Hello,

We build welding cells for makers of steel frames and car seats. We need a floor-mounted, six-axis arc welding robot arm for them, 1,000 a year. The control cabinet and welding set are ours.

The arm must reach at least 1,300 mm from its vertical turning axis to the wrist centre. It carries 5 kg, centred 100 mm in front of the tool flange and 50 mm off its axis. The flange is ISO 9409-1-40-4-M6. Our torch cables are only about a metre long, so the wire feeder has to travel near the torch. The feeder weighs 5.5 kg and has four M6 threads on a 176 x 96 mm pattern.

The three main axes should run at 120°/s and the three wrist axes at 280°/s. We need 300° of turn at the base and 100° of torch tilt either way. The arm must follow a taught seam within 0.5 mm, also where an axis reverses.

Our plinths measure 700 x 500 mm. Each has three M16 threads: one 236 mm in front of the turning axis, and two 290 mm behind it, 190 mm to each side. The shop crane lifts 300 kg, and the arm must hang from it complete with its welding gear.

The cells stand in unheated halls, 5 to 45 °C, with spatter and grinding dust. When power fails the arm must stay where it is, and a fitter must be able to free any single joint from the base. After a month's shutdown it must still know its position.

We can pay about €22,000 for the arm, without cabinet and welding set. Processes and suppliers are your choice.

Regards,
Cell engineering

**Design reasoning**

**What the torch and feeder ask of the joints**

1. **Loads.** The payload weighs 49 N. Its centre lies 185 mm ahead of the wrist centre and 50 mm aside, so axes 4 and 5 need up to 49 x 0.192 = 9.4 Nm and axis 6 needs 2.5 Nm. The arm's own weight rules axes 2 and 3.

2. **Proportions.** The shoulder is 150 mm forward and 475 mm up. The lower arm is 600 mm long. The forearm lies 120 mm above the elbow and runs 720 mm to the wrist. With the lower arm 70° forward, reach is 150 + 564 + 730 = 1,444 mm.

**Keeping weight off the shoulder**

3. **Elbow drive.** A motor at the elbow is the direct layout. Its 5.8 kg alone would add 5.8 x 9.81 x 0.564 = 32 Nm to axis 2, and its gears would add more. I put it on the left of the shoulder, opposite the motor of axis 2, and drive the elbow through a 180 mm crank and a parallel rod. At the 70° elbow limit the rod's lever shrinks to 61.6 mm, so 650 Nm peak pulls 10.6 kN. The rod's spherical roller bearings carry 44 kN at rest.

4. **Balance.** About 53 kg hangs at the elbow (estimate). With the lower arm's own weight, axis 2 sees about 350 Nm at full lean, against 260 Nm rated. A counterweight on a 300 mm tail would need about 85 kg and break the 300 kg limit. Two tension springs, anchored 154 mm above the shoulder, are specified to pull 770 N each on a 153 mm lever: 236 Nm. That leaves 114 Nm for the motor. The worst angle is about 50°, where the springs take 157 of 285 Nm and leave 128 Nm.

**Gears the price allows**

5. **Reduction.** Bought precision reducers would have less lost motion, but six of them work against the price. I use ordinary gears. Axes 1 to 3 share one set: 14 on 172 teeth, then 15 on 138, together 113 to 1. Eccentric bearing cups and sliding motors close the play to 0.02 mm at the tightest tooth.

6. **Drives.** Torque is motor torque x ratio x 0.9, except on axis 6, which its mitre gears limit.

| Axis | Need, Nm | Rated / peak, Nm | Output bearings |
|---|---|---|---|
| 1 | speed in 0.4 s at about 60 kg m² (estimate) | 320 / 800 | tapered 32914, 32010 |
| 2 | 128 | 260 / 650 | the same, plus 61816 in the left wall |
| 3 | about 130 (estimate) | 260 / 650 | tapered 32914, 32010 |
| 4 | 9.4 | 40 / 90 | two tapered 32914 |
| 5 | 9.4 | 18 / 38 | two 61808 |
| 6 | 2.5 | 5 / 12 | two 61904 |

**A slim forearm with its motors behind**

7. **Wrist motors.** Two 1.85 kg motors at the wrist would load the elbow with 26 Nm. Behind the elbow they help to balance the forearm instead. They turn with it, so axis 4 does not disturb axes 5 and 6. Belts and two 12.7 mm tubular shafts drive the wrist.

8. **Forearm.** A welded steel tube, 108 mm across with a 3.2 mm wall, carries the wrist. The payload's weight at the wrist centre bends it about 0.01 mm.

9. **Wrist.** Bevel pairs tilt the body and drive a cross shaft. Mitre gears turn the flange from that shaft. The sixth motor must therefore follow when axis 5 moves.

10. **Feeder.** It sits on a bracket over the elbow, with little moment about axis 3. Its outlet is at most 599 + 241 = 840 mm from the torch's inlet, so a metre of cable keeps 160 mm for bends.

**Cables that bend and do not twist**

11. **Base.** A harness twisted through 340° in a 38 mm bore would wear. It lies still in a tube that turns with the stand. A 1.1 m flat spiral in the foot winds and unwinds instead.

12. **Arm.** The harness runs inside the hollow lower arm, away from spatter, and crosses the elbow near its axis. Loops behind the forearm serve the wrist motors.

**Stopping, holding and remembering**

13. Every motor has a spring-applied brake, and six guarded buttons on the foot's rear plate each free one. Polyurethane buffers stop the arm housing against the lower arm, so no blow passes through the rod. A 19 Ah cell, changed from outside, keeps the resolvers' turn counts.

**Making 1,000 a year**

- Foot, stand, lower arm, crank, rod and bottom cover: sand-cast ductile iron. It gives stiff, closed shapes without long welds. Castings have draft and mostly 3 mm of stock on machined faces.
- Gear covers: cast iron, one pattern for left and right.
- Arm housing, roll cover, motor carrier, connection box and wrist housing: sand-cast aluminium A356, because the shoulder carries them.
- Main and crank wheels: 16MnCr5 forged in one pair of dies, 3,000 a year, then hobbed, case-hardened and ground. Smaller gears start as turned blanks.
- Tilt body: investment-cast steel. Cross shaft, trunnions, rod pins, elbow journals and tool flange: turned alloy steel.
- Brackets, plates and lugs: laser-cut sheet, bent where needed, which needs no press tools.
- Bought: motors, bearings, seals, belts, bevel and mitre gears, buffers, connectors and welding gear.

**Assembly and service**

1. Press bearings and wheels onto their shafts. Fit the axis 1 gears in the stand, close the bottom cover, set the gear play, screw the foot to the wheel and fit the motor.
2. Set the lower arm between the gear cases. Push in the right gear set and screw it to the arm through the empty left case.
3. Fit crank, bearing carrier, left gear set and covers. Set the eccentric cups, then fit the shoulder motors and set their mesh.
4. Build forearm, wrist and belts on the bench, with the spur wheel of axis 5 picked by size, then hang the upper arm on its journals.
5. Fit the rod and lay the harness, then fit springs, front buffer, plates and welding gear. Fill with oil and calibrate.

Each oil-filled gearbox is filled and drawn off through one plug. Belt tension is gauged through plugged ports.

**Check against the brief**

- Reach: met, 1,444 mm against 1,300 mm.
- Payload: met for the steady loads in the table; those of axes 2 and 3 rest on estimated masses.
- Flange, feeder threads and M16 pattern: met, with four M6 on a 40 mm circle round a 25 mm bore, feeder holes at 176 x 96 mm, and foot holes 236 mm in front and 290 mm behind, 190 mm to each side.
- Speed: met, for each axis alone at 2,660 motor rpm or less. With axes 5 and 6 both at full speed, the sixth motor needs 2 x 46.7 x 31.8 = about 2,970 rpm against about 2,980 rated. That is why the motors' belt pulleys have 18 teeth: with 17 it would need 3,140 rpm.
- Base turn and torch tilt: met, 340° against 300°, and 115° either way against 100°. At the upper tilt limit the torch cable bends on about 116 mm (estimate), which is tight. The buyer has yet to name its least bending radius; if that is larger, the feeder's outlet must move or axis 5 stop nearer 100°.
- Seam within 0.5 mm: missed at the worst place. On axis 1, 0.02 mm of play in each mesh gives 0.28 + 0.04 = 0.32 mm at the wrist centre at full reach, and looser teeth bring it to 0.6 mm. A torch tip 500 mm further out raises both by a third, to about 0.4 and 0.8 mm. There, 0.03 mm of play in axis 5's spur pair adds 0.03 / 14.4 / 6.36 x 500 = 0.16 mm, and with the wrist bent 90° the 0.06 mm in axis 4's output pair adds 0.06 / 76 x 500 = 0.39 mm. This is the price of ordinary gears. On the output wheels of axes 1 and 4 a narrow ring of teeth must be split off and twisted by springs, so that both flanks stay in touch; spring force, tooth strength and added cost have to be worked out. Axis 5's spur wheel meets its pinion unseen as the wrist slides on, so that pair is matched by size instead: the wheels are ground in three tooth thicknesses, 0.015 mm apart, and each wrist gets the one that suits its measured bores and pinion. Unmatched, the pair would have 0.06 mm of play and add 0.33 mm. Until the wheels of axes 1 and 4 are split, accurate seams should be taught without reversing an axis.
- Plinth: met, 620 x 450 mm on 700 x 500 mm.
- Crane: met by weight, 236 kg specified with welding gear. The volumes of the parts suggest nearer 247 kg (estimate), so the first arm is to be weighed, and how level it hangs on its two lugs is to be tested.
- Holding: met by the brakes' rated torque, 3 Nm on axes 1 to 3 and 1 Nm on axes 4 to 6. With a tenth added for the estimated masses, axis 2 needs (1.1 x 350 - 118) / 113 = 2.4 Nm at its motor even with one spring broken, and axis 3 needs 1.1 x 130 / 113 = 1.3 Nm. On axes 4 to 6 the brakes hold 32 Nm or more, against 9.4 + 2.5 = 12 Nm at most.
- Freeing one joint: met while the cabinet supplies 24 V to the release buttons, but missed when power fails. The buyer's cabinet must get a 24 V battery that feeds only these buttons, which has to be agreed; one brake draws 0.4 A. Tilting a freed axis 5 also turns the flange, because the sixth motor stays braked. A freed axis 2 or 3 can sink under the arm's weight, so the arm must be slung first; a warning plate at the buttons has to be added.
- A month without power: to be tested by measuring the board's standby current.
- 5 to 45 °C, spatter and grinding dust: to be tested. The fixed gear centres allow for 15 K of cooling. Springs and rear cable loops are exposed and need covers, which are not in the model yet.
- Price: not costed; parts, assembly and testing have to be added up against €22,000. Ordinary gears, the shared cover pattern, the shared forging dies and untooled sheet parts serve it.

Other weak spots: the power loops behind the forearm bend on 30 to 38 mm at the end of axis 4's travel (estimate), too tight for 6.5 mm cable: moving robot cable usually needs about ten diameters, 65 mm. The loops must be laid wider, since even with axis 4 at zero they bend on only about 50 mm (estimate). Heavy places in stand, lower arm and bottom cover may hold shrinkage pores, so the first castings are to be sectioned.

The model below still lacks the split wheels, the covers and the warning plate, and the cabinet lacks the release battery. The arm can't be released before these and the open points above are settled.

design.py (build123d, millimetres) builds the pieces and their assembly, and ends with product, the parts list, where each made piece names the folder of its shop programs. Its other words: bodies: what moves as one, the first standing still; joins: how the copies of a body hold; joints: a tree, each at 0 in the pose drawn; loops: pins that close a linkage; couples: gears, screws, belts and cables; springs: their two ends; cables: drawn only; order: each copy with the way it comes from, and how far; show: about six seconds of the product at work; stands: false if it is held, hung or bolted down; mounted: what a wall, door or bench holds; bends: pressed aside as the other moves; yearly: how many are made in a year; spec: the ratings, loads, sizes and flows of such a product; drives: what moves each axis; tools: tool points with their payload; harnesses: wires and cables with their ends, holds and runs, cut to length; tolerances: datums, sizes and fits that matter, by piece. Part 1 of 5:

FILE: design.py
import math
from functools import cache

from build123d import *


# ---------------------------------------------------------------- axes and pose
SHOULDER_X, SHOULDER_Z = 150, 475
LOWER_ARM, ELBOW_RISE, FOREARM, FLANGE_OUT = 600, 120, 720, 85
CRANK = 180
LEAN, PITCH, BEND = -3, -2.5, 12  # lower arm from upright, forearm from level, wrist; all about +y

# ---------------------------------------------------------------- fits and threads
K5, K6, SLIP, CLOSE = 0.007, 0.012, 0.04, 0.01  # on the shaft: bearing seats, running or pilot fit, push fit
LIGHT_PRESS, HUB_PRESS, PRESS, PIN_PRESS, RING_PRESS, CAP_PRESS = 0.02, 0.025, 0.035, 0.045, 0.07, 0.09  # twice the bore's tolerance
GLUE_GAP, END_FLOAT = 0.02, 0.3
SHIM, THIN_SHIM = 1, 0.5  # picked on assembly: tapered rollers are preloaded to 8 kN, ball bearings just lose their play
LEAD_IN, EDGE_BREAK, PAINT = 0.6, 0.3, 0.06
STOCK = 3  # on machined faces of castings
COARSE = {3: 0.5, 4: 0.7, 5: 0.8, 6: 1, 8: 1.25, 10: 1.5, 20: 2.5}
TAP_DRILL = {3: 2.5, 4: 3.3, 5: 4.2, 6: 5, 8: 6.8, 10: 8.5, 20: 17.5}
CLEAR = {3: 3.4, 4: 4.5, 5: 5.5, 6: 6.6, 8: 9, 10: 11, 16: 18, 20: 22}
HEAD = {3: 5.5, 4: 7, 5: 8.5, 6: 10, 8: 13, 10: 16, 20: 30}  # ISO 4762
KEY = {3: 2.5, 4: 3, 5: 4, 6: 5, 8: 6, 10: 8, 20: 17}

# ---------------------------------------------------------------- bearings and seals: bore, outside, width
B32914, B32010, B32004, NJ203 = (70, 100, 20), (50, 80, 20), (20, 42, 15), (17, 40, 12)
B61816, B61808, B2205, B6904 = (80, 100, 10), (40, 52, 7), (25, 52, 23), (20, 37, 9)
B6900, B6802, B686 = (10, 22, 6), (15, 24, 5), (6, 13, 5)
CAGE_BORE, CAGE_ROOM = {B32914: 93, B32010: 73, B32004: 37}, 4  # behind the cup of a tapered roller bearing
SEAL_80, SEAL_70, SEAL_68, SEAL_48, SEAL_32, SEAL_8 = (80, 100, 10), (70, 85, 8), (68, 85, 8), (48, 62, 8), (32, 42, 4), (8, 15, 3)
LIP_SQUEEZE, RIM_SQUEEZE = 0.45, 0.15  # a side: 15% of the lip and of the rubber coat
O_RING, O_RING_ROOM, O_RING_DEPTH = 1.5, 6, 1.15  # cord, and its recess under a motor's flange: 23% squeeze
CIRCLIP, CIRCLIP_GROOVE = (46, 2), (55, 2.15)  # DIN 472 for a 52 bore

# ---------------------------------------------------------------- gears: module, teeth, profile shift
MAIN_WHEEL, MAIN_PINION = (1.5, 138, -0.3), (1.5, 15, 0.3)
FIRST_WHEEL, MOTOR_PINION = (1, 172, -0.3), (1, 14, 0.3)
ROLL_WHEEL, ROLL_PINION, ROLL_FIRST = (1, 152, -0.3), (1, 16, 0.3), (1, 84, -0.3)
WRIST_WHEEL, SHAFT_PINION = (0.8, 36, -0.4), (0.8, 12, 0.4)
BEVEL_WHEEL, BEVEL_PINION, BEVEL_FACE = (1.25, 70, -0.4), (1.25, 11, 0.4), 10
MITRE, MITRE_FACE = (1.5, 20, 0), 7
# A spur mesh has 0.06 of play. On the fixed centres of axis 4 and the wrist, runout, centre distance and 15 K of cold take 0.045 of it at most.
# The spur wheel of axis 5 is picked by tooth thickness to leave 0.03, of which runout, cold and the step between sizes take about 0.02.
# Its teeth are 0.015, 0.03 or 0.045 thicker than drawn; the wheel of axis 6 is made as drawn.
# The eccentric cups of axes 1 to 3 and the sliding motors 1 to 4 close theirs to 0.02 at the tightest tooth, of which 10 K between gears and case take half;
# bevel and mitre gears are shimmed. Axis 1 keeps 0.3 to 0.6 mm of lost motion at full reach; the arm's weight holds axis 3 on one flank.
BACKLASH, FLANK_STOCK = 0.03, 0.04  # each gear's share; what the hob leaves on each flank, which is ground to DIN 3962 grade 5 after hardening
CASE_DEPTH = 0.2  # in modules, before grinding
MOTOR_SLIDE = 0.5  # each way, in the pilot's bore and the flange's holes
BELT_PITCH, BELT_WIDTH, SMALL_PULLEY, LARGE_PULLEY = 3, 6, 18, 30
PULLEY_BORE, PULLEY_PRESS, PULLEY_FLAT = {SMALL_PULLEY: 6, LARGE_PULLEY: 5}, 0.015, 0.5  # in an H6 bore the fit alone holds 4 N m, twice the peak; a set screw on a flat locks it
PULLEY_HALF, PULLEY_FLANGE, BELT_TAKE_UP = BELT_WIDTH / 2 + 0.5, 0.7, 1.5  # each wrist motor slides so far both ways


def centres(a, b):
    return a[0] * (a[1] + b[1]) / 2


def tip(gear):
    return gear[0] * (gear[1] + 2 + 2 * gear[2])


def polar(radius, angle, about=(0, 0)):
    return about[0] + radius * math.cos(math.radians(angle)), about[1] + radius * math.sin(math.radians(angle))


def circle(diameter, count, start=0, about=(0, 0)):
    return [polar(diameter / 2, start + 360 * k / count, about) for k in range(count)]


def paired(*points):
    return [(u, side * v) for u, v in points for side in (1, -1)]


def corners(x, y):
    return paired((x, y), (-x, y))


# ---------------------------------------------------------------- main gearboxes
# Each has its own frame: z along the output shaft toward the motor, x toward the intermediate shaft.
BOX_1 = Plane((0, 0, 42), (-1, 0, 0), (0, 0, 1))
BOX_2 = Plane((SHOULDER_X, 0, SHOULDER_Z), (-1, 0, -1), (0, -1, 0))
BOX_3 = Plane((SHOULDER_X, 0, SHOULDER_Z), (-1, 0, -1), (0, 1, 0))
AXIS = (0, 0)
LAY = (centres(MAIN_WHEEL, MAIN_PINION), 0)
MOTOR = polar(centres(FIRST_WHEEL, MOTOR_PINION), 0, LAY)
MOTOR_1_ANGLE = -77
MOTOR_1 = polar(centres(FIRST_WHEEL, MOTOR_PINION), MOTOR_1_ANGLE, LAY)
SHAFT_END, SEAL_AT, INNER_AT, WHEEL_AT, WHEEL_TO = 62, 74, 86, 108, 132
OUTER_AT, TOP_SEAL_AT, STUB_END = 158, 182, 190
LAY_INNER_AT, FIRST_AT, FIRST_TO, LAY_OUTER_AT, LAY_SEAT = 92, 136, 148, 156, 19
CUP_D, CUP_FLOOR, CUP_RELIEF, CUP_THROW = 48, 3, (30, 2), 0.2  # 30 degrees of an eccentric cup move its shaft 0.1
CUP_HOLES, CUP_HOLE, CUP_CAP = paired((0, 7)), 4, (22, 4)  # for a pin spanner, which reaches in through a capped hole
CUP = (LAY[0], -CUP_THROW)
CUP_BACK = CUP_FLOOR + CUP_RELIEF[1]
CUP_INNER_AT, CUP_OUTER_AT = LAY_INNER_AT - CUP_BACK, LAY_OUTER_AT + NJ203[2] + CUP_BACK
SHAFT_BORE, SPIGOT, PILOT_DEPTH, HUB_WALL, SEAL_GUARD, LAY_BOSS = 38, 66, 3, 23, 74, 31
SHAFT_MOUTH = (40, 17)  # diameter and depth of the counterbore
DRAW_BOLT, DRAW_BOLT_AT = (20, 55), 84
OUTPUT_CIRCLE, OUTPUT_THREAD, OUTPUT_DOWEL = 54, 14, (6, 20)
OUTPUT_SCREWS, OUTPUT_DOWELS, CRANK_DOWELS = circle(OUTPUT_CIRCLE, 8, 22.5), circle(OUTPUT_CIRCLE, 2), circle(OUTPUT_CIRCLE, 4)
OUTPUT_POSITION = 0.015  # zone of the dowel holes and the spigot in an output face
CASE_R, CASE_IN, CASE_BOSS, CASE_FLOOR, BOSS_TOP, JOINT = 137, 82, 67, 90, 104, 138
CASE_CORNER, CASE_NOSE_R = (209, 68, 30), 70
COVER_TOP, COVER_HUB, COVER_CAP, COVER_SEAT, COVER_BOSS, MOTOR_SEAT = 170, 203, 190, 153, 155, 172
COVER_SCREWS = [(-122, 0), *paired((-86, 86), (0, 122), (67, 114), (159, 96), (220, 72))]
COVER_DOWELS = paired((-29, 121))
COVER_NOTCH, COVER_NOTCH_WAYS, DOWEL_NOTCH, DOWEL_SEAT = 29, [180, *(side * a for a in (135, 90, 82, 75, 45) for side in (1, -1))], 20, COVER_SEAT + 4  # each opens to the rim
HUB_EARS = circle(148, 3, 60)
OIL_PLUG, PLUG_THREAD = (-40, 90), (20, 1.5)  # the long-life oil is filled and drawn off through the same plug
MAIN_MOTOR, MAIN_PILOT, MAIN_CIRCLE, MAIN_FLANGE = 92, 80, 100, 10
MOTOR_1_LENGTH, SHOULDER_MOTOR_LENGTH = 168, 134
PINION_FACE, PINION_SHANK, PINION_LENGTH = 16, 10, 38
DRUM_R, DRUM_LOBE_R, DRUM_JOINT, DRUM_UNDER, DECK, MOTOR_1_SEAT = 145, 112, 122, 84, 194, 204
DRUM_SCREWS = [*paired(polar(134, 162), polar(134, 126), polar(134, 90), polar(101, 18, LAY)), polar(101, 70, LAY), polar(51, -75, MOTOR_1)]
DRUM_DOWELS = [polar(134, 180), polar(101, 0, LAY)]
DRUM_PLUG, DRUM_FLOOR = (172, 62), DRUM_UNDER + 14
DOWEL, ROLL_DOWEL = (8, 20), (6, 16)
# Each gear cover is located by a round dowel and clocked by a diamond pin, whose relieved head takes up a tenth either way in the distance of the two holes.
DIAMOND_PLAY, DIAMOND_LAND, DIAMOND_WAIST = 0.03, 1, 0.7  # of the head in its hole, the width of its lands, and the share of the diameter that the relief leaves
STOP_PIN, STOP_DEPTH = (16, 50), 30  # soft steel: past the controller's limit it bends at 23 kN, takes up the blow and is renewed
STOP_R, STOP_SEAT, STOP_LUG, STOP_LUG_R = 134, 101, (40, 14, 20), 123  # axis 1
STOP_HOLE, STOP_NOTCH, STOP_NOTCH_ANGLE = STOP_PIN[0] + 0.1, (17, 112), 72  # its pin stands loose, and lifts out where this notch (radius, roof) in the bottom cover is turned over it
BUFFER, BUFFER_R, BUFFER_ANGLE = (26, 20), 82, 90
CARRIER_SEAT, CARRIER_AT, CARRIER_NECK, SUPPORT_AT = 94, 70, 85, 44

# ---------------------------------------------------------------- foot
FOOT_R, FOOT_UNDER, FOOT_TOP, FOOT_WALL = 214, 12, 92, 13
RIM_R, RIM_TOP = 186, 95  # the raised rim of the drum
FOOT_REAR, FOOT_WIDTH, LUG_TOP = -360, 450, 37
FLOOR_BOLTS = [(236, 0), *paired((-290, 190))]
WEDGE_WIDTH, WEDGE_TOP = 304, 178
FOOT_FACE = BOX_1.origin.Z + SHAFT_END
HUB_UNDER = FOOT_FACE - HUB_WALL
SLOPE_ANGLE = 55
SLOPE = Plane(Pos(-311, 0, 110) * Rot(0, -SLOPE_ANGLE, 0))  # x runs up the slope
WINDOW, PLATE, PLATE_T = (100, 226), (128, 258), 4.76
GASKET_T, GASKET_GAP = 2, 1.6
PANEL = SLOPE.offset(GASKET_GAP)
PLATE_SCREWS = [*corners(57, 110), (57, 0), (-57, 0)]
POWER_SOCKET, POWER_CUTOUT, POWER_SCREWS = (0, -82), (86, 35), corners(51.5, 16)  # size 16 B bulkhead housing
CONTACT_ROWS, CONTACT_PITCH = 12, (6.5, 5)  # six contacts a row
SIGNAL_SOCKET, RELEASE_BUTTONS = (33, -32), [(21 * k - 38, y) for k in range(3) for y in (-43, -22)]
SOLE_AT, SOLE_T, SOLE_FOAM = 8.5, 1.9, (8, 5)  # the bottom plate, and the width and free height of its seal
SOLE_SCREWS = paired(*(polar(195, angle) for angle in (18, 54, 102, 129)), (-235, 133), (-339, 75))
BOARD_AT, BOARD, BOARD_HOLES, STANDOFF = (-4, 50), (80, 110, 1.6), corners(35, 50), 12
CELL_AT, CELL_SCREWS, CELL_LEAD, CELL_LEAD_HOLE, CELL_NECK, CELL_BASE = (8, 34), paired((0, 27)), (35, 0), 6, 6, 4  # the holder of the board's cell, outside on the plate
TIE_T, TIE_SCREWS, TIE_HEIGHT, EARTH_SCREW = 2.28, paired((-16, 11)), 64, (-31, 0)
FOOT_TIE_R, FOOT_TIE_ANGLE = 194, 165
FOOT_TIE = Plane((*polar(FOOT_TIE_R, FOOT_TIE_ANGLE), 78), polar(1, FOOT_TIE_ANGLE), (0, 0, -1))
STAND_TIE = Plane((-4, -52, 274), (0, 1, 0), (0, 0, 1))
DECK_TIE = Plane((-150, -14, 243), (0, 1, 0), (0, 0, 1))
# The harness does not twist in axis 1. It lies still in a tube that turns with the stand, whose arm and disc wind and unwind a flat spiral in the foot.
CABLE_TUBE, CABLE_TUBE_AT, CABLE_TUBE_MITRE, BUNDLE = (34.925, 1.5), 66, 40, 27
CABLE_ARM, CABLE_ARM_ANGLE, CABLE_ARM_UNDER, CABLE_ARM_BEND = (18, 3.04), 0, 13, 40  # width and thickness
CABLE_ARM_TOP, CABLE_ARM_TIE, CABLE_ARM_END = 70, 56, 66
TRUMPET_SEAT, TRUMPET_PILOT, TRUMPET_FLANGE, TRUMPET = BOX_1.origin.Z + DECK + 6, 54, (82, 4), (56, 19)  # diameters and heights
TRUMPET_SCREWS, TUBE_SCREW_AT, TUBE_SCREW_DOG, CABLE_TUBE_TOP = circle(71, 3, 90), 8, (3.5, 1.25), 12  # two dog points carry and turn the tube
TUBE_SCREWS = Plane((0, 0, TUBE_SCREW_AT), z_dir=polar(1, CABLE_ARM_ANGLE))
CABLE_DISC_R, CABLE_DISC_T, CABLE_DISC_SCREWS, SUNK_SCREW = 181, 3, [(29, 0), (43, 0)], (3, 6, 6.72)  # the screw: thread, length, head
FENCE_R, FENCE_HEIGHT, FENCE_ENDS, FENCE_FLAT = 185, 41, (-135, 135), 12

# ---------------------------------------------------------------- lower arm, crank, rod, springs
RIGHT = Plane.XZ  # seen from the right: x forward, y up, z toward -y
ARM_HALF, ARM_WALL, ARM_FRONT, ARM_BACK, ARM_KNEE = 49, 8, 86, -31, 465
ROOT_R, ROOT_HALF, ROOT_FACE = 100, 54, 56
ELBOW_FACE, ELBOW_SLOT = 52, 33
ELBOW_BEARING_AT, ELBOW_BOSS, ELBOW_CAP_T = 31, 22, 5
TIE_BRIDGES, TIE_BRIDGE_X, TIE_BRIDGE_T, ARM_OPENING = (215, 385), 60, 8, 250
STRAP_AT, STRAP_HALF, STRAP_T, STRAP_REACH, STRAP_WIDTH, STRAP_TILT = (52, 490), 51, 1.9, 40, 18, 12
STRAP_LIP, STRAP_WASHER = 31, (6.4, 12, 1.6)  # each strap ends this far from the middle, over its end of the front buffer
STRAP = Pos(STRAP_AT[0], 0, STRAP_AT[1]) * Rot(0, -STRAP_TILT, 0)
# The buffers of axis 3 act between arm housing and lower arm, so that no blow passes through the rod. They are met half a degree past the controller's limits.
FRONT_BUFFER, STRIKER_HALF = (74, 22, 26), 28  # takes 120 J in 9.5 mm: the upper arm's fall from level with its brake released
FRONT_BUFFER_SEAT = STRAP_REACH - STRAP_T - FRONT_BUFFER[2] + 0.3  # the straps press it 0.3
REAR_BUFFER, REAR_BUFFER_STUD, REAR_BUFFER_AT = (30, 15), (8, 10), (34, 418)  # takes 40 J in 6 mm; the loaded arm brings 27 at full speed
REAR_BUFFER_SEAT = Plane((ARM_BACK - 0.5, *REAR_BUFFER_AT), (0, 0, 1), (-1, 0, 0))
CRANK_IN, CRANK_OUT, CRANK_NECK, CRANK_PILOT = 16, 38, 69, SHAFT_BORE - 0.15
ROD_WIDTH, ROD_THICK, ROD_RIGHT, ROD_LEFT, ROD_EYE, ROD_SET_BACK = 41, 22, 17, -14, 33, 9
PIN_SHANK, PIN_COLLAR, ROD_LIP, WASHER_T, LEVER_WASHER = 25, 31, 46, 3, (10.5, 35, 4)
THRUST_WASHER, ROD_PLAY = (38, 62, 1.5), 0.25  # the rod's bearings align themselves; this play lets it roll half a degree, which their seals bear
ROD_WASHER_FACE = ROD_RIGHT + ROD_PLAY + THRUST_WASHER[2] + WASHER_T
SPRING_Y, ANCHOR_Z, SPRING_PIN, EYE_T, EYE_R, EYE_BUSH = 115, 154, 20, 7.94, 15, 22
ANCHOR_SHANK, ANCHOR_FACE = 16, SPRING_Y + 5.5
WIRE, COIL_R, ACTIVE_COILS, END_COILS = 6.35, 22, 46, 2
SPRING_FREE = 388  # where its pull would end: it is wound close, with 90 N of initial tension
CONE_R, CONE_TURNS, CONE_LENGTH = 11.5, 3, 19.5
LOWER_REACH, UPPER_REACH = 34, 25  # from each pin to the end of the coils
SPRING_SPAN = Vector(LOWER_ARM * math.sin(math.radians(LEAN)), 0, LOWER_ARM * math.cos(math.radians(LEAN)) - ANCHOR_Z)
COIL_PITCH = round((SPRING_SPAN.length - LOWER_REACH - UPPER_REACH - 2 * CONE_LENGTH), 1) / ACTIVE_COILS
SPRING_END = END_COILS * COIL_PITCH + 2 * COIL_R  # the spring's lengths are taken over its eyes
SPRING_AT, SPRING_LENGTH = LOWER_REACH + CONE_LENGTH - SPRING_END, ACTIVE_COILS * COIL_PITCH + 2 * SPRING_END
LUG_T, LUG_WIDTH, LUG_BELOW, LUG_RISE, LUG_BEND, LUG_RADIUS, LUG_LEG, LUG_HOLE, LUG_HOLE_AT = 6.35, 60, 15, 16, 35, 8, 66, 36, 36

# ---------------------------------------------------------------- upper arm: origin on axis 4 above the elbow
AHEAD = Plane.YZ  # seen from the front: x to the left side, y up, z forward
ELBOW, ROD_TOP = (0, -ELBOW_RISE), (-CRANK, -ELBOW_RISE)
BARREL_R, COLLAR_R, COLLAR_AT, HOUSING_FRONT = 66, 72, 142, 172
ROLL_JOINT, ROLL_REAR, MOTOR_4_SEAT = -28, -64, 14
CHEEK_IN, CHEEK_OUT, LEVER_OUT, CHEEK_BOSS, CHEEK_R = 55, 72, 86, 87, 54
LEVER = ((136, -4, 10), (-22, -4, 10), (-26, -94, 30), (-206, -94, 24), (-213, -164, 14), (-150, -172, 60), (34, -178, CHEEK_R))  # one plate with the left cheek
LEVER_RIB = ((*ROD_TOP, 23), (-200, -151, 9), (-84, -105, 5.5))  # carries the pin out to the rod; its underside meets the rear buffer
JOURNAL_THREAD, JOURNAL_THREAD_AT, JOURNAL_PILOT, LEVER_SEAT = (35, 1.5), (70, 96), 32, LEVER_OUT - 11
ROLL_LAY_ANGLE, MOTOR_4_ANGLE = 158, 220
ROLL_LAY = polar(centres(ROLL_WHEEL, ROLL_PINION), ROLL_LAY_ANGLE)
MOTOR_4 = polar(centres(ROLL_FIRST, MOTOR_PINION), MOTOR_4_ANGLE, ROLL_LAY)
ROLL_SCREWS = [(0, 97), (66, 68), (89, 0), (60, -60), (-66, -60), (-144, -18), (-124, 66), (-72, 96)]
ROLL_DOWELS, ROLL_PLUG, ROLL_PLUG_SEAT = [(36, 88), (-136, 26)], (-82, 58), ROLL_REAR + 4
REAR_BEARING_AT, FRONT_BEARING_AT, FRONT_SEAL_AT = -8, 138, 161
ROLL_WHEEL_AT, ROLL_WHEEL_TO, ROLL_FIRST_AT, ROLL_FIRST_TO = -46, -32, -24, -14
ROLL_LAY_REAR, ROLL_LAY_FRONT, ROLL_LAY_SEAT = -56, -8, 13
SPINDLE_REAR, SPINDLE_BORE, SPINDLE_NOSE, SPINDLE_SCREWS = -30, 44.45, 76, circle(57, 6, 30)
TUBE_D, TUBE_WALL, PLUG_AT, TUBE_AT, TUBE_TO = 107.95, 3.175, 176, 186, 586
BULKHEAD = (TUBE_TO - 6, TUBE_TO - 1.5)  # closes the grease room of the wrist's spur gears
FEEDER_PADS, FEEDER_PAD_Y = (8, 126), 78
FEEDER_SEAT = [(x, z) for x in FEEDER_PADS for z in (-11, 11)]
CARRIER_FRONT, HUB_END, CARRIER_FLOOR, CARRIER_REAR, CARRIER = -66, -68, -78, -98, (96, 152, 24)
MOTOR_PLATE_T, CARRIER_SCREWS = 6.35, corners(41, 40)
REAR_MOTORS, SMALL_MOTOR, SMALL_PILOT, SMALL_CIRCLE, SMALL_FLANGE = [(0, 37.3), (0, -37.3)], 70, 40, 63, 10  # the motors stand where their 150 mm belts are tight
REAR_MOTOR_LENGTH, MOTOR_4_LENGTH = 148, 162
REAR_SEAT = CARRIER_REAR - MOTOR_PLATE_T
BOX_FRONT = REAR_SEAT - REAR_MOTOR_LENGTH
REAR_BOX, BOX_DEPTH, BOX_FLOOR, LID_T = (92, 160, 26), 36, 5, 4.76
BOX_SCREWS, LID_SCREWS = paired((0, 26)), [*corners(39, 46), (0, 73), (0, -73)]
LID_SOCKETS, SOCKET_THREAD, LID_SOCKET_HEIGHT, MOTOR_PLUG = [(21 * k - 31.5, 0) for k in range(4)], (12, 1.5), {"power": 11, "resolver": 14}, (11, 26)
BELTS_AT, BELT_PORTS, BELT_PORT = (-83, -93.6), paired((-88, 20)), 14  # a gauge reaches each belt through its port
COMB_T, COMB_AT, COMB_HEIGHT, COMB_TEETH = 1.9, 36, 35.5, 22
COMB_TIE = COMB_AT - 11

# ---------------------------------------------------------------- wrist: origin where axes 4, 5 and 6 cross
WRIST_REAR, WRIST_R, FORK_GAP, FORK_FACE, CAP_TOP = -122, 52, 25, 54, 62
WRIST_SCREWS, WRIST_PILOT, WRIST_POCKET = circle(97, 4), 89, (-113, -59, 18, 43.5)  # pocket: from, to, width, floor
WRIST_HOLLOWS, WRIST_HOLLOW, WRIST_HOLLOW_TO = paired((0, 25)), (52, 24, 11), -54
WRIST_DOWELS, PINION_Y = circle(97, 2, 45), 29
SHAFT_Y = PINION_Y - centres(WRIST_WHEEL, SHAFT_PINION)
SHAFTS, PINIONS = [(SHAFT_Y, 0), (-SHAFT_Y, 0)], [(PINION_Y, 0), (-PINION_Y, 0)]
DRIVE_TUBE, DRIVE_TUBE_AT, DRIVE_TUBE_TO, DRIVE_SHANK, SHANK_DEPTH = (12.7, 2.5), -63, 576, 8, 20
PINION_BEARING_AT, SPUR_AT, SPUR_TO, SPUR_BORE = -56, -133, -125, 8
BEVEL_SEAT, BEVEL_SHIM, BEVEL_BACK, BEVEL_BORE, BEVEL_HUB, BEVEL_SCREWS = 38, 0.46, 43.5, 17, 33, circle(25, 8, 22.5)
PINION_ROOM, GREASE_PORT, GREASE_SEAT = ((18, -38), (15.5, -33.4)), (-62, -25), 43
BEVEL_ROOM, BEVEL_FLOOR, TILT_BEARING_AT, CAP_BEARING_AT, CROSS_BEARING_AT = 91, 33, 26.5, 48, 27
TILT_HALF, TILT_R, NOSE_END, NOSE_NUT = 24, 26.5, 71.5, (49, 62, 74.5)  # the nut: diameter, from, to
TRUNNION_SHANK, TRUNNION_AT, TRUNNION_COLLAR = 34, 17, 44
FLANGE_BEARINGS_AT, FLANGE_THREAD = (34, 63), (20, 1)
NOSE_THREAD, NOSE_THREAD_AT, NOSE_PASSAGE = (44, 1), (58, 69.5), (33.5, 8)
NUT_NOTCHES, NUT_NOTCH = circle(NOSE_NUT[0], 4, 45), (5, 2)  # for a hook spanner
KEY_SIZE, KEY_LENGTH, KEY_AT, KEY_FLOOR, KEY_ROOF = 4, 10, 19, 3.5, 7.8  # DIN 6885
MITRE_BORE, MITRE_FRONT, MITRE_HUB, SMALL_COLLAR = 12, 11, 20, 17.5
FLANGE_D, FLANGE_BORE, FLANGE_SCREWS, FLANGE_DOWEL = 50, 25, circle(40, 4, 45), (0, 20)  # ISO 9409-1-40-4-M6

# ---------------------------------------------------------------- welding gear
DISC_T, SENSOR_D, SENSOR_LENGTH, SENSOR_OUT, SENSOR_SCREWS, HOLDER_SCREWS = 18, 76, 41, 63, circle(62, 4), paired((0, 15))
TORCH_AT, TORCH_ANGLE, TORCH_SCREW, NECK_AT, NECK_BEND = (230, 0, 102), 34, (103, 35), 157, 22
SHELF_Z, SHELF_T, SHELF_X, SHELF_RIGHT, SHELF_LEG, SHELF_RADIUS = 118.5, 6.35, (-228, 141), -85, (30, -26), 8
FEEDER_SCREWS, TAIL_SCREWS = corners(88, 48), [(x, y) for x in (-210, -160) for y in (-16, 16)]
TAIL_FROM, TAIL_KNEE, TAIL_BEND, TAIL_LEG, TAIL_WIDTH, CLAMP_AT, CLAMP_HEIGHT = -140, -326, 40, 66, 60, 45, 58
FEEDER = (-132, 120, 76, 170)  # rear, front, half width, height

# ---------------------------------------------------------------- frames of the links
LOWER = Pos(SHOULDER_X, 0, SHOULDER_Z) * Rot(0, LEAN, 0)
CRANKED = Pos(SHOULDER_X, 0, SHOULDER_Z) * Rot(0, PITCH, 0)
ROD = CRANKED * Pos(-CRANK, 0, 0) * Rot(0, LEAN - PITCH, 0)
UPPER = LOWER * Pos(0, 0, LOWER_ARM) * Rot(0, PITCH - LEAN, 0) * Pos(0, 0, ELBOW_RISE)
WRIST = UPPER * Pos(FOREARM, 0, 0)
TILT = WRIST * Rot(0, BEND, 0)
TORCH = TILT * Pos(TORCH_AT) * Rot(0, TORCH_ANGLE, 0)
SPRINGS = [Pos(SHOULDER_X, y, SHOULDER_Z + ANCHOR_Z) * Rot(0, math.degrees(math.atan2(SPRING_SPAN.X, SPRING_SPAN.Z)), 0) for y in (-SPRING_Y, SPRING_Y)]
TAIL_END = Pos(TAIL_KNEE, 0, SHELF_Z - SHELF_T - SHELF_RADIUS) * Rot(0, -TAIL_BEND, 0) * Pos(-CLAMP_AT, 0, SHELF_T + SHELF_RADIUS)
LEFT = Plane((0, 0, 0), (1, 0, 0), (0, 1, 0))
SIDES = (RIGHT, LEFT)
ZERO_MARK = (3, 1)  # drilled dots that stand in line at the zero of axes 4, 5 and 6
ZERO_MARKS = {
    "Arm housing": Plane((HOUSING_FRONT - 8, 0, COLLAR_R)), "Tube plug": Plane((0, TUBE_D / 2, PLUG_AT + 4), z_dir=(0, 1, 0)),
    "Wrist housing": Plane((WRIST_R - 0.8, -FORK_GAP - 4, 0), z_dir=(1, 0, 0)), "Tilt body": Plane((WRIST_R + 2, -22.8, 0), z_dir=(0, -1, 0)), "Tool flange": Plane((-FLANGE_D / 2, 0, FLANGE_OUT - 5), z_dir=(-1, 0, 0)),
}


# ================================================================ sketches
def outline(*points):
    """A polygon; a third number rounds that corner."""
    with BuildSketch() as sketch:
        with BuildLine():
            Polyline([p[:2] for p in points], close=True)
        make_face()
        for p in points:
            if len(p) > 2:
                fillet(sketch.vertices().sort_by_distance((*p[:2], 0))[0], p[2])
    return sketch.face()


def hull(*circles):
    """A band round circles (x, y, radius), given anticlockwise."""
    normals = [math.degrees(math.atan2(b[1] - a[1], b[0] - a[0]) - math.acos((a[2] - b[2]) / math.dist(a[:2], b[:2]))) for a, b in zip(circles, circles[1:] + circles[:1])]
    with BuildSketch() as sketch:
        with BuildLine():
            for k, (a, b) in enumerate(zip(circles, circles[1:] + circles[:1])):
                CenterArc(a[:2], a[2], normals[k - 1], (normals[k] - normals[k - 1]) % 360)
                Line(polar(a[2], normals[k], a), polar(b[2], normals[k], b))
        make_face()
    return sketch.face()


def rounded(width, height, radius, at=AXIS):
    return outline(*[(at[0] + x * width / 2, at[1] + y * height / 2, radius) for x, y in ((-1, -1), (1, -1), (1, 1), (-1, 1))])


def disc(radius, at=AXIS):
    return Face(Wire.make_circle(radius, Plane((*at, 0))))


def hexagon(flats):
    return outline(*circle(flats / math.cos(math.radians(30)), 6))


def half_section(*points):
    """A profile (radius, z) to revolve about Z."""
    return Plane.XZ * outline(*points)


def stepped(start, *steps, inside=(), edge=LEAD_IN):
    """The profile of a turned piece: (diameter, up to z) from start, outside and inside; outer corners are chamfered. A third number is the length of a cone that leads up to that step."""
    def wall(rows):
        return [p for (d, z, *cone), before in zip(rows, [start] + [row[1] for row in rows]) for p in (Vector(d / 2, before + sum(cone)), Vector(d / 2, z))]

    path, points = wall(steps) + wall(inside or [(0, steps[-1][1])])[::-1], []
    for before, p, after in zip(path[-1:] + path, path, path[1:] + path[:1]):
        a, b = before - p, after - p
        size = min(edge, 0.4 * a.length, 0.4 * b.length)
        points += [p + a.normalized() * size, p + b.normalized() * size] if p.X and size > 0.15 and a.cross(b).Z < 0 else [p]
    return half_section(*[(p.X, p.Y) for p in points])


def half_tooth(gear, radius, backlash=BACKLASH):
    """Half the angle of a 20 degree involute tooth at this radius, in degrees."""
    module, count, shift = gear
    pitch, pressure = module * count / 2, math.radians(20)
    here = math.acos(min(pitch * math.cos(pressure) / radius, 1))
    thickness = module * (math.pi / 2 + 2 * shift * math.tan(pressure)) - backlash
    return math.degrees(thickness / (2 * pitch) + math.tan(pressure) - pressure - math.tan(here) + here)


def tooth_gaps(gear):
    """The ring of metal that the hob takes out of a blank."""
    module, count, _ = gear
    top, root = tip(gear) / 2 + 0.05, tip(gear) / 2 - 2.25 * module
    low = max(root, module * count / 2 * math.cos(math.radians(20)))
    edges = []
    for k in range(count):
        def at(radius, side, tooth=k):
            return polar(radius, 360 * tooth / count + side * half_tooth(gear, radius))

        for side in (-1, 1):
            edges.append(Edge.make_three_point_arc(at(low, side), at(0.6 * low + 0.4 * top, side), at(top, side)))
            if low > root:
                edges.append(Edge.make_line(at(root, side), at(low, side)))
        edges += [Edge.make_line(at(top, -1), at(top, 1)), Edge.make_line(at(root, 1), at(root, -1, k + 1))]
    return Face(Wire.make_circle(top + 1), [Wire(edges)])


def bent_strip(thickness, radius, first, angle, second):
    """The edge of a strip that comes along x to the origin and bends up."""
    centre = (0, thickness + radius)
    with BuildSketch() as sketch:
        with BuildLine():
            arcs = [CenterArc(centre, radius + thickness, -90, angle), CenterArc(centre, radius, -90, angle)]
            leg = Vector(polar(second, angle))
            Polyline(arcs[0] @ 1, arcs[0] @ 1 + leg, arcs[1] @ 1 + leg, arcs[1] @ 1)
            Polyline((0, 0), (-first, 0), (-first, thickness), (0, thickness))
        make_face()
    return sketch.face()


# ================================================================ features, for use inside BuildPart
def on(plane, level, point=AXIS, turn=0, flip=False):
    """The place at this point and level of a plane; flip points z the other way."""
    return plane.location * Location((*point, level), (0, 0, turn)) * Location((0, 0, 0), (180 * flip, 0, 0))


def prism(plane, sketch, start, end, draft=0, edge=0):
    """An extrusion between two levels that narrows by its draft; edge rounds its far rim."""
    way = plane.z_dir * math.copysign(1, end - start)
    face = sketch.moved(on(plane, start))
    with BuildPart() as part:
        extrude(face if face.normal_at().dot(way) > 0 else -face, abs(end - start), taper=draft)
        if edge:
            fillet(part.faces().sort_by(Axis((0, 0, 0), way))[-1].edges(), edge)
    return part.part


def pad(plane, sketch, start, end, draft=0, edge=0):
    add(prism(plane, sketch, start, end, draft, edge))


def pocket(plane, sketch, start, end, draft=0, edge=0):
    add(prism(plane, sketch, start, end, draft, edge), mode=Mode.SUBTRACT)


def bosses(plane, points, radius, start, end, draft=2, edge=0, mode=Mode.ADD):
    """Round bosses with this radius at their end."""
    root = radius + abs(end - start) * math.tan(math.radians(draft))
    add([prism(plane, disc(root, p), start, end, draft, edge) for p in points], mode=mode)


def bore(plane, points, start, *steps, edge=LEAD_IN):
    """Stepped holes: (diameter, down to level) from start, with a lead-in wherever a chamfer mill has room."""
    profile, depth, wider = [(0, 0)], 0, math.inf
    for d, level in steps:
        lead = edge if wider - d >= 12 else 0
        profile += [(d / 2 + lead, depth), (d / 2, depth + lead)] if lead else [(d / 2, depth)]
        depth, wider = abs(level - start), d
        profile.append((d / 2, depth))
    cutter = Solid.revolve(half_section(*profile, (0, depth)), 360, Axis.Z)
    with Locations([on(plane, start, p, flip=steps[-1][1] < start) for p in points]):
        add(cutter, mode=Mode.SUBTRACT)


def holes(plane, points, start, *steps):
    bore(plane, points, start, *steps, edge=0)


def tapped(plane, points, size, start, end):
    """Blind threads; the drill goes on for two and a half pitches."""
    holes(plane, points, start, (size, end), (TAP_DRILL[size], end + math.copysign(2.5 * COARSE[size], end - start)))


def output_dowel_holes(plane, turn, count=2):
    d, floor = OUTPUT_DOWEL[0], SHAFT_END - OUTPUT_DOWEL[1] / 2 - 1
    holes(plane, circle(OUTPUT_CIRCLE, count, turn), SHAFT_END, (d, floor), (d - 0.2, floor - 2))


def cup_seat(bearing, shoulder, way):
    """The steps of a bore for a tapered roller bearing."""
    return (bearing[1], shoulder), (CAGE_BORE[bearing], shoulder + way * CAGE_ROOM)


def o_ring_recess(plane, point, seat, pilot):
    holes(plane, [point], seat, (pilot + O_RING_ROOM, seat - O_RING_DEPTH))


def zero_mark(name):
    holes(ZERO_MARKS[name], [AXIS], 1, (ZERO_MARK[0], -ZERO_MARK[1]))


def teeth(gear, start, end):
    pocket(Plane.XY, tooth_gaps(gear), start, end)


def face_off(plane, level, sketch=None, depth=2 * STOCK):
    """Takes the stock off a cast face."""
    pocket(plane, sketch or disc(700), level, level + depth)


# ================================================================ foot
def wedge(wall):
    """The connector box behind the drum, or the room inside it."""
    with BuildPart() as part:
        pad(Plane.XY, rounded(290 - 2 * wall, WEDGE_WIDTH - 2 * wall, 24 - wall, (FOOT_REAR + 147, 0)), FOOT_UNDER, WEDGE_TOP - wall, 2.5, 12 - wall / 2)
        split(bisect_by=SLOPE.offset(-wall - 4), keep=Keep.BOTTOM)
        revolve(half_section((0, 70 - wall), (176 + wall / 2, 70 - wall), (234 + wall, 116 - wall / 2, 14 + wall), (240 + wall, 200), (0, 200)), mode=Mode.SUBTRACT)
    return part.part


@cache
def foot_room():
    with BuildPart() as part:
        inner = FOOT_R - FOOT_WALL
        revolve(half_section((0, FOOT_UNDER), (inner, FOOT_UNDER), (inner - 3, FOOT_TOP - FOOT_WALL, 8), (56, 89, 5), (52, 79), (0, 79)))
        add(wedge(FOOT_WALL))
        for angle in range(30, 360, 60):  # ribs
            pocket(Plane.XY.rotated((0, 0, angle)), rounded(176, 13, 5, (130, 0)), 100, 52, 2.5, 3)
        bosses(FOOT_TIE, [(TIE_SCREWS[0][0], 0)], 21, -20, STOCK, 5, mode=Mode.SUBTRACT)
        bosses(Plane.XY, [(-STOP_R, 0)], 17, 96, STOP_SEAT - STOP_DEPTH - 7, 5, 3, mode=Mode.SUBTRACT)
    return part.part


@cache
def cast_foot():
    with BuildPart() as part:
        hub = FOOT_FACE + PILOT_DEPTH + STOCK
        revolve(half_section((0, FOOT_UNDER), (FOOT_R, FOOT_UNDER), (FOOT_R - 3, RIM_TOP, 10), (RIM_R, RIM_TOP, 3), (RIM_R - 5, FOOT_TOP, 3), (54, 102, 4), (52, hub), (0, hub)))
        add(wedge(0))
        pad(SLOPE, rounded(PLATE[0] + 18, PLATE[1] + 18, 19), -5, 0, SLOPE_ANGLE + 2)
        pad(Plane.XY, rounded(145, FOOT_WIDTH, 22, (FOOT_REAR + 72.5, 0)), FOOT_UNDER, LUG_TOP, 3, 5)
        pad(Plane.XY, hull((190, 0, 48), (*FLOOR_BOLTS[0], 24)), FOOT_UNDER, LUG_TOP, 3, 4)
        bosses(Plane.XY, FLOOR_BOLTS, 21, FOOT_UNDER, -STOCK, 5)
        pad(Plane.XY, rounded(160, 11, 5, (125, 0)), 88, 103, 5, 3)  # rib and zero mark of axis 1, under the stop lug
        bosses(Plane.XY, [(-STOP_R, 0)], 19, 92, STOP_SEAT + 2, 5)
        add(foot_room(), mode=Mode.SUBTRACT)
        pocket(SLOPE, rounded(*WINDOW, 12), -FOOT_WALL - 5, 10)
        bosses(Plane.XY, SOLE_SCREWS, 8, FOOT_UNDER, SOLE_AT - 2, 5)
        bosses(Plane.XY, SOLE_SCREWS, 8, FOOT_UNDER, FOOT_UNDER + 14, 3, 2)
    return part.part


def make_foot():
    with BuildPart() as part:
        add(cast_foot())
        face_off(Plane.XY, 0, depth=-STOCK)
        face_off(Plane.XY, FOOT_FACE + PILOT_DEPTH, disc(60))
        bore(Plane.XY, [AXIS], FOOT_FACE + PILOT_DEPTH, (SPIGOT, FOOT_FACE), (SHAFT_BORE, 70))
        bore(Plane.XY, [AXIS], HUB_UNDER - 2 * STOCK, (72, HUB_UNDER), (SHAFT_MOUTH[0], HUB_UNDER + SHAFT_MOUTH[1]))
        holes(Plane.XY, OUTPUT_SCREWS, 70, (CLEAR[8], FOOT_FACE))
        holes(Plane.XY, FLOOR_BOLTS, LUG_TOP, (34, LUG_TOP - 2), (CLEAR[16], 0))
        holes(Plane.XY, [(-STOP_R, 0)], STOP_SEAT + 2, (30, STOP_SEAT))
        bore(Plane.XY, [(-STOP_R, 0)], STOP_SEAT, (STOP_HOLE, STOP_SEAT - STOP_DEPTH), (STOP_PIN[0] - 0.5, STOP_SEAT - STOP_DEPTH - 2))
        output_dowel_holes(BOX_1, 0)
        tapped(SLOPE, PLATE_SCREWS, 5, 0, -11)
        holes(Plane.XY, SOLE_SCREWS, SOLE_AT - 2, (19, SOLE_AT))
        tapped(Plane.XY, SOLE_SCREWS, 5, SOLE_AT, SOLE_AT + 10)
        face_off(FOOT_TIE, 0, disc(24, (TIE_SCREWS[0][0], 0)), 4 * STOCK)
        tapped(FOOT_TIE, [*TIE_SCREWS, EARTH_SCREW], 5, 0, -10)
    return part.part


def sole_outline(inset):
    """Follows the foot's rim."""
    with BuildSketch() as sketch:
        Circle(FOOT_R - inset)
        add(rounded(290 - 2 * inset, WEDGE_WIDTH - 2 * inset, 24 - inset, (FOOT_REAR + 147, 0)))
        fillet(sketch.vertices().group_by(Axis.X)[-1], 10 + inset)
    return sketch.face()


def make_bottom_plate():
    with BuildPart() as part:
        pad(Plane.XY, sole_outline(2), 0, SOLE_T)
        holes(Plane.XY, SOLE_SCREWS, 0, (CLEAR[5], SOLE_T))
    return part.part


def make_plate_gasket():
    with BuildPart() as part:
        extrude(rounded(*PLATE, 10), GASKET_T)
        pocket(Plane.XY, rounded(*WINDOW, 12), 0, GASKET_T)
        holes(Plane.XY, PLATE_SCREWS, 0, (CLEAR[5], GASKET_T))
    return part.part


def make_cable_disc():
    """Turns with the cable arm and carries the spiral, so that the arm does not drag it over the floor."""
    d, head = CLEAR[SUNK_SCREW[0]], SUNK_SCREW[2]
    with BuildPart() as part:
        extrude(disc(CABLE_DISC_R), CABLE_DISC_T)
        pocket(Plane.XY, rounded(10, CABLE_ARM[0] + 6, 3, (CABLE_ARM_TIE, 0)), 0, CABLE_DISC_T)  # room for the tie
        with Locations([on(Plane.XY, 0, p, flip=True) for p in CABLE_DISC_SCREWS]):
            CounterSinkHole(d / 2, head / 2, counter_sink_angle=90)
    return part.part


def make_cable_fence():
    """Stands on the bottom plate; the spiral unwinds against it."""
    with BuildPart() as part:
        extrude(bent_strip(SOLE_T, FENCE_R - SOLE_T, FENCE_FLAT, FENCE_ENDS[1] - FENCE_ENDS[0], FENCE_FLAT), FENCE_HEIGHT, dir=(0, 0, 1))
    return part.part


def make_guide_bush():
    """Steadies the lower end of the cable tube."""
    with BuildPart() as part:
        length = SHAFT_MOUTH[1] - 1
        revolve(stepped(-length, (SHAFT_MOUTH[0] + CAP_PRESS, 0), inside=[(round(CABLE_TUBE[0] + 0.6, 1), 0)]))
    return part.part


def make_cable_tube():
    """The mitre opens its lower end on the side to which the harness bends."""
    with BuildPart() as part:
        with BuildSketch():
            Circle(CABLE_TUBE[0] / 2)
            Circle(CABLE_TUBE[0] / 2 - CABLE_TUBE[1], mode=Mode.SUBTRACT)
        extrude(amount=TRUMPET_SEAT + CABLE_TUBE_TOP)
        split(bisect_by=Plane(Pos(0, 0, CABLE_TUBE_AT) * Rot(0, -CABLE_TUBE_MITRE, 0)))
        holes(AHEAD, [(0, TRUMPET_SEAT + TUBE_SCREW_AT)], -CABLE_TUBE[0], (TUBE_SCREW_DOG[0] + 0.1, CABLE_TUBE[0]))
    return part.part


def make_cable_arm():
    """Welded to the back of the tube; the harness lies in its bend and is tied at its end."""
    width, t = CABLE_ARM
    knee = CABLE_ARM_BEND - CABLE_TUBE[0] / 2
    with BuildPart() as part:
        pad(Plane((knee, 0, 0), (-1, 0, 0), (0, 1, 0)), bent_strip(t, CABLE_ARM_BEND, CABLE_ARM_END - knee, 90, CABLE_ARM_TOP - CABLE_ARM_UNDER - t - CABLE_ARM_BEND), -width / 2, width / 2)
        holes(Plane.XY, paired((CABLE_ARM_TIE, width / 2 + 2)), 0, (10, t))  # notches for the tie
        holes(Plane.XY, CABLE_DISC_SCREWS, 0, (SUNK_SCREW[0], t))
    return part.part


def make_cable_trumpet():
    """Carries the cable tube on the stand, and leads the harness out of it."""
    bell, height, flange, pilot = TRUMPET[0] / 2, TRUMPET[1], TRUMPET_FLANGE[0] / 2, TRUMPET_PILOT / 2 - 0.1
    socket, throat, shoulder = round(CABLE_TUBE[0] / 2 + 0.2, 1), round(CABLE_TUBE[0] / 2 - CABLE_TUBE[1]), CABLE_TUBE_TOP + 0.5
    with BuildPart() as part:
        revolve(half_section((socket, -3), (pilot - LEAD_IN, -3), (pilot, LEAD_IN - 3), (pilot, 0), (flange, 0), (flange, TRUMPET_FLANGE[1]), (bell, TRUMPET_FLANGE[1]),
                             (bell, height - LEAD_IN), (bell - LEAD_IN, height), (throat, height, 6), (throat, shoulder), (socket, shoulder)))
        holes(Plane.XY, TRUMPET_SCREWS, 0, (CLEAR[5], TRUMPET_FLANGE[1]))
        holes(TUBE_SCREWS, [AXIS], -bell, (5, bell))
    return part.part


def moved_by(points, by):
    return [(x + by[0], y + by[1]) for x, y in points]


def make_connector_plate():
    with BuildPart() as part:
        extrude(rounded(*PLATE, 10), PLATE_T)
        pocket(Plane.XY, rounded(*POWER_CUTOUT, 2, POWER_SOCKET), 0, PLATE_T)
        holes(Plane.XY, PLATE_SCREWS, 0, (CLEAR[5], PLATE_T))
        holes(Plane.XY, [SIGNAL_SOCKET], 0, (20.5, PLATE_T))
        holes(Plane.XY, RELEASE_BUTTONS, 0, (12.5, PLATE_T))
        holes(Plane.XY, moved_by(POWER_SCREWS, POWER_SOCKET) + moved_by(CELL_SCREWS, CELL_AT), 0, (4, PLATE_T))
        holes(Plane.XY, moved_by([CELL_LEAD], CELL_AT), 0, (CELL_LEAD_HOLE, PLATE_T))
        holes(Plane.XY, moved_by(BOARD_HOLES, BOARD_AT), 0, (3, PLATE_T))
    return part.part

def make_measurement_board():
    with BuildPart() as part:
        Box(*BOARD, align=(Align.CENTER, Align.CENTER, Align.MIN))
        with Locations(BOARD_HOLES):
            Hole(3.2 / 2)
    return part.part


@cache
def make_tie_bracket():
    with BuildPart() as part:
        pad(RIGHT, bent_strip(TIE_T, TIE_T, 20, 90, TIE_HEIGHT - 2 * TIE_T).moved(Pos(-2 * TIE_T, 0)), -18, 18)
        for side in (1, -1):
            pocket(AHEAD, rounded(24, 18, 3, (side * 19, TIE_HEIGHT - 17)), -5, 5)
            pocket(AHEAD, rounded(6, 3, 1, (0, TIE_HEIGHT - 17 + side * 12)), -5, 5)
        holes(Plane.XY, TIE_SCREWS, 0, (CLEAR[5], TIE_T))
    return part.part


# ================================================================ stand and its covers
def case_outline(inset=0):
    u, v, r = CASE_CORNER
    return hull((*AXIS, CASE_R - inset), (*LAY, 120 - inset), (u, -v, r - inset), (*MOTOR, CASE_NOSE_R - inset), (u, v, r - inset), (*LAY, 120 - inset))


def drum_outline(inset=0):
    return hull((*AXIS, DRUM_R - inset), (*MOTOR_1, 62 - inset), (*LAY, DRUM_LOBE_R - inset))


@cache
def case_room():
    """The oil room of a shoulder gearbox, in that gearbox's frame."""
    with BuildPart() as part:
        pad(Plane.XY, hull((*AXIS, CASE_R - 9), (*LAY, 111), (*MOTOR, 48), (*LAY, 111)), JOINT + STOCK, CASE_FLOOR, 2, 8)
        bosses(Plane.XY, COVER_SCREWS[:-2], 11, CASE_FLOOR, JOINT + STOCK, mode=Mode.SUBTRACT)
        bosses(Plane.XY, COVER_DOWELS, 9, CASE_FLOOR, JOINT + STOCK, mode=Mode.SUBTRACT)
        bosses(Plane.XY, [AXIS], 60, CASE_FLOOR, BOSS_TOP, 10, mode=Mode.SUBTRACT)
        bosses(Plane.XY, [LAY], LAY_BOSS, CASE_FLOOR, BOSS_TOP, 10, mode=Mode.SUBTRACT)
    return part.part


@cache
def drum_room():
    """The oil room of axis 1."""
    with BuildPart() as part:
        roof = DECK - 10
        pad(BOX_1, drum_outline(9), DRUM_JOINT - STOCK, roof, 1.5, 8)
        bosses(BOX_1, DRUM_SCREWS + DRUM_DOWELS, 8.5, roof, DRUM_JOINT - STOCK, 1.5, mode=Mode.SUBTRACT)
        bosses(BOX_1, [AXIS], 50, roof, COVER_BOSS, 8, mode=Mode.SUBTRACT)
        bosses(BOX_1, [LAY], LAY_BOSS, roof, COVER_BOSS, 8, mode=Mode.SUBTRACT)
        pad(BOX_1, disc(24.5), COVER_BOSS - 1, DECK + 6 + STOCK, 1.5)
        pad(BOX_1, disc(37, MOTOR_1), roof - 1, MOTOR_1_SEAT + STOCK, 1.5)
    return part.part


def saddle_room():
    """Between the gear cases."""
    floor = BOX_1.origin.Z + DECK + 22
    return prism(AHEAD, outline((-CASE_IN, 420), (-CASE_IN, floor + 2, 50), (0, floor), (CASE_IN, floor + 2, 50), (CASE_IN, 420)), -100, 320)


def deck_room():
    """Round the mouth of axis 1."""
    deck = BOX_1.origin.Z + DECK
    return prism(Plane.XY, rounded(250, 2 * CASE_IN, 50, (-5, 0)), deck + 74, deck, 1.5)


def collar():
    """The cone that leans forward from the drum to both gear cases, notched for the lower arm."""
    deck = BOX_1.origin.Z + DECK
    with BuildPart() as part:
        loft([disc(DRUM_R - 3).moved(Pos(0, 0, deck - 10)), disc(172, (105, 0)).moved(Pos(0, 0, 400))])
        add(prism(RIGHT, outline((-30, deck - 10), (300, deck - 10), (300, 400), (60, 400), (-30, 300)), 4 - JOINT, JOINT - 4), mode=Mode.INTERSECT)
        add([saddle_room(), deck_room()], mode=Mode.SUBTRACT)
    return part.part


@cache
def cast_stand():
    with BuildPart() as part:
        pad(BOX_1, drum_outline(), DRUM_JOINT - STOCK, DECK, 0, 8)
        add(collar())
        for box in (BOX_2, BOX_3):
            pad(box, case_outline(-1), CASE_IN + 18, JOINT + STOCK, 1.5)
            pad(box, case_outline(-1), CASE_IN + 18, CASE_IN, 1.5, 16)
            bosses(box, [AXIS], 56, CASE_IN, CASE_BOSS, 15, 3)
            pad(box, hull((*polar(118, -135 if box is BOX_2 else 135), 34.5), (*polar(ANCHOR_Z, -135 if box is BOX_2 else 135), 17.5)), ANCHOR_FACE, JOINT + STOCK, 1.5)
            add(case_room().moved(box.location), mode=Mode.SUBTRACT)
            pocket(box, disc(34.3), BOSS_TOP, CASE_BOSS, 2)
        bosses(RIGHT, [polar(BUFFER_R, a, (SHOULDER_X, SHOULDER_Z)) for a in (BUFFER_ANGLE, -BUFFER_ANGLE)], 13, CASE_IN, 60, 3, 2)  # stops of axis 2
        for side, reach in ((1, 111), (-1, -130)):  # zero marks of axes 2 and 3, in line with the stop pin and with the crank's pin
            pad(RIGHT, rounded(20, 7, 3, (SHOULDER_X + reach, SHOULDER_Z)), side * CASE_IN, side * (CASE_IN - 4), 10)
        face_off(Plane.XY, SHOULDER_Z + ANCHOR_Z + 12.5)  # the casting stands on its spring lugs to be machined
        bosses(Plane.XY, [AXIS], TRUMPET_FLANGE[0] / 2, BOX_1.origin.Z + DECK, TRUMPET_SEAT + STOCK, 5)
        pad(BOX_1, rounded(MAIN_MOTOR + 2, MAIN_MOTOR + 2, 18, MOTOR_1), DECK - 1, MOTOR_1_SEAT + STOCK, 1.5)
        for tie, length in ((STAND_TIE, 38), (DECK_TIE, 30)):
            pad(tie, rounded(length, 42, 6, (1 - length / 2, 0)), BOX_1.origin.Z + DECK - tie.origin.Z, 0, 1.5)
        add(drum_room(), mode=Mode.SUBTRACT)
    return part.part


def make_stand():
    with BuildPart() as part:
        add(cast_stand())
        for box, side in ((BOX_2, 1), (BOX_3, -1)):
            face_off(RIGHT, side * JOINT, rounded(380, 420, 5, (112, 450)), side * STOCK)
            bore(box, [CUP], BOSS_TOP, (CUP_D, CUP_INNER_AT), (CUP_CAP[0], CASE_IN))
            tapped(box, COVER_SCREWS, 10, JOINT, JOINT - 23)
            bore(box, COVER_DOWELS, JOINT, (DOWEL[0], JOINT - 12), (DOWEL[0] - 0.2, JOINT - 14))
            bore(RIGHT, [(SHOULDER_X, SHOULDER_Z + ANCHOR_Z)], side * JOINT, (ANCHOR_SHANK, side * SPRING_Y))
        bore(BOX_2, [AXIS], BOSS_TOP, *cup_seat(B32914, INNER_AT, -1), (SEAL_68[1], SEAL_AT), (SEAL_GUARD, CASE_BOSS))
        bore(BOX_3, [AXIS], BOSS_TOP, (B32914[1], INNER_AT), (CARRIER_SEAT, CARRIER_AT), (CARRIER_NECK + 1, CASE_BOSS))
        face_off(BOX_1, DRUM_JOINT, depth=-STOCK)
        face_off(BOX_1, MOTOR_1_SEAT, rounded(MAIN_MOTOR + 4, MAIN_MOTOR + 4, 18, MOTOR_1))
        bore(BOX_1, [AXIS], COVER_BOSS, *cup_seat(B32010, OUTER_AT + B32010[2], 1), (SEAL_48[1], TOP_SEAL_AT + SEAL_48[2]), (TRUMPET_PILOT, DECK + 6 + STOCK))
        face_off(Plane.XY, TRUMPET_SEAT, disc(TRUMPET_FLANGE[0] / 2 + 1))
        tapped(Plane.XY, TRUMPET_SCREWS, 5, TRUMPET_SEAT, TRUMPET_SEAT - 9)
        bore(BOX_1, [CUP], COVER_BOSS, (CUP_D, CUP_OUTER_AT), (CUP_CAP[0], DECK))
        holes(BOX_1, [MOTOR_1], DECK - 12, (MAIN_PILOT + 2 * MOTOR_SLIDE, MOTOR_1_SEAT))
        o_ring_recess(BOX_1, MOTOR_1, MOTOR_1_SEAT, MAIN_PILOT)
        tapped(BOX_1, circle(MAIN_CIRCLE, 4, 45, MOTOR_1), 6, MOTOR_1_SEAT, MOTOR_1_SEAT - 12)
        tapped(BOX_1, DRUM_SCREWS, 8, DRUM_JOINT, DRUM_JOINT + 12)
        bore(BOX_1, DRUM_DOWELS, DRUM_JOINT, (DOWEL[0], DRUM_JOINT + 12), (DOWEL[0] - 0.2, DRUM_JOINT + 14))
        holes(BOX_1, [DRUM_PLUG], DECK - 12, (PLUG_THREAD[0], DECK))
        for tie in (STAND_TIE, DECK_TIE):
            tapped(tie, TIE_SCREWS, 5, 0, -9)
    return part.part


def cover_room():
    with BuildPart() as part:
        roof = COVER_TOP - 9
        pad(Plane.XY, case_outline(9), JOINT - STOCK, roof, 3, 13)
        bosses(Plane.XY, COVER_SCREWS, 11.5, roof + 1, JOINT - STOCK - 1, 20, mode=Mode.SUBTRACT)
        for x, y in COVER_DOWELS:
            pocket(Plane.XY, hull((x, y, 16), (-6, y, 16)), roof + 1, JOINT - STOCK - 1, 15)
        bosses(Plane.XY, [AXIS], 50, roof, COVER_BOSS, 20, mode=Mode.SUBTRACT)
        bosses(Plane.XY, [LAY], LAY_BOSS, roof, COVER_BOSS, 20, mode=Mode.SUBTRACT)
        bosses(Plane.XY, circle(MAIN_CIRCLE, 4, 45, MOTOR), 8, roof, FIRST_TO + 3, 15, mode=Mode.SUBTRACT)
        bosses(Plane.XY, [AXIS], 29, COVER_BOSS - 1, COVER_HUB - 8, 3, 3)
    return part.part


@cache
def cast_gear_cover():
    with BuildPart() as part:
        pad(Plane.XY, case_outline(), JOINT - STOCK, COVER_TOP, 2, 22)
        revolve(half_section((0, COVER_TOP - 1), (86, COVER_TOP - 1), (72.5, COVER_TOP + 1, 6), (68, COVER_HUB - 2, 4), (60, COVER_HUB - 2), (59, COVER_HUB), (0, COVER_HUB)))  # hub, with its blend and raised face
        bosses(Plane.XY, HUB_EARS, 10, COVER_TOP - 1, COVER_HUB - 1, 5, 2)
        bosses(Plane.XY, [LAY], 34, COVER_TOP - 1, COVER_CAP, 8, 5)
        bosses(Plane.XY, paired(OIL_PLUG), 18, COVER_TOP - 6, MOTOR_SEAT + 2, 12, 2)
        pad(Plane.XY, rounded(MAIN_MOTOR + 6, MAIN_MOTOR + 6, 20, MOTOR), COVER_TOP - 8, MOTOR_SEAT + STOCK, 5)
        add(cover_room(), mode=Mode.SUBTRACT)
        for notch in screw_notches(COVER_NOTCH / 2 - 2):  # cast in, so that no heavy boss is left to shrink
            pocket(Plane.XY, notch, COVER_TOP + 1, COVER_SEAT + 2, 3, 3)
    return part.part


def screw_notches(radius=COVER_NOTCH / 2):
    return [hull((*p, radius), (*polar(20, way, p), radius)) for p, way in zip(COVER_SCREWS, COVER_NOTCH_WAYS)]


def dowel_notches(radius=DOWEL_NOTCH / 2):
    """Each runs into the notch of the screw beside it."""
    return [hull(*[(u, v, radius) for u, v in ((x, y), (0, y), (0, y + side * 16), (x - 4, y + side * 14))[::side]]) for (x, y), side in zip(COVER_DOWELS, (1, -1))]
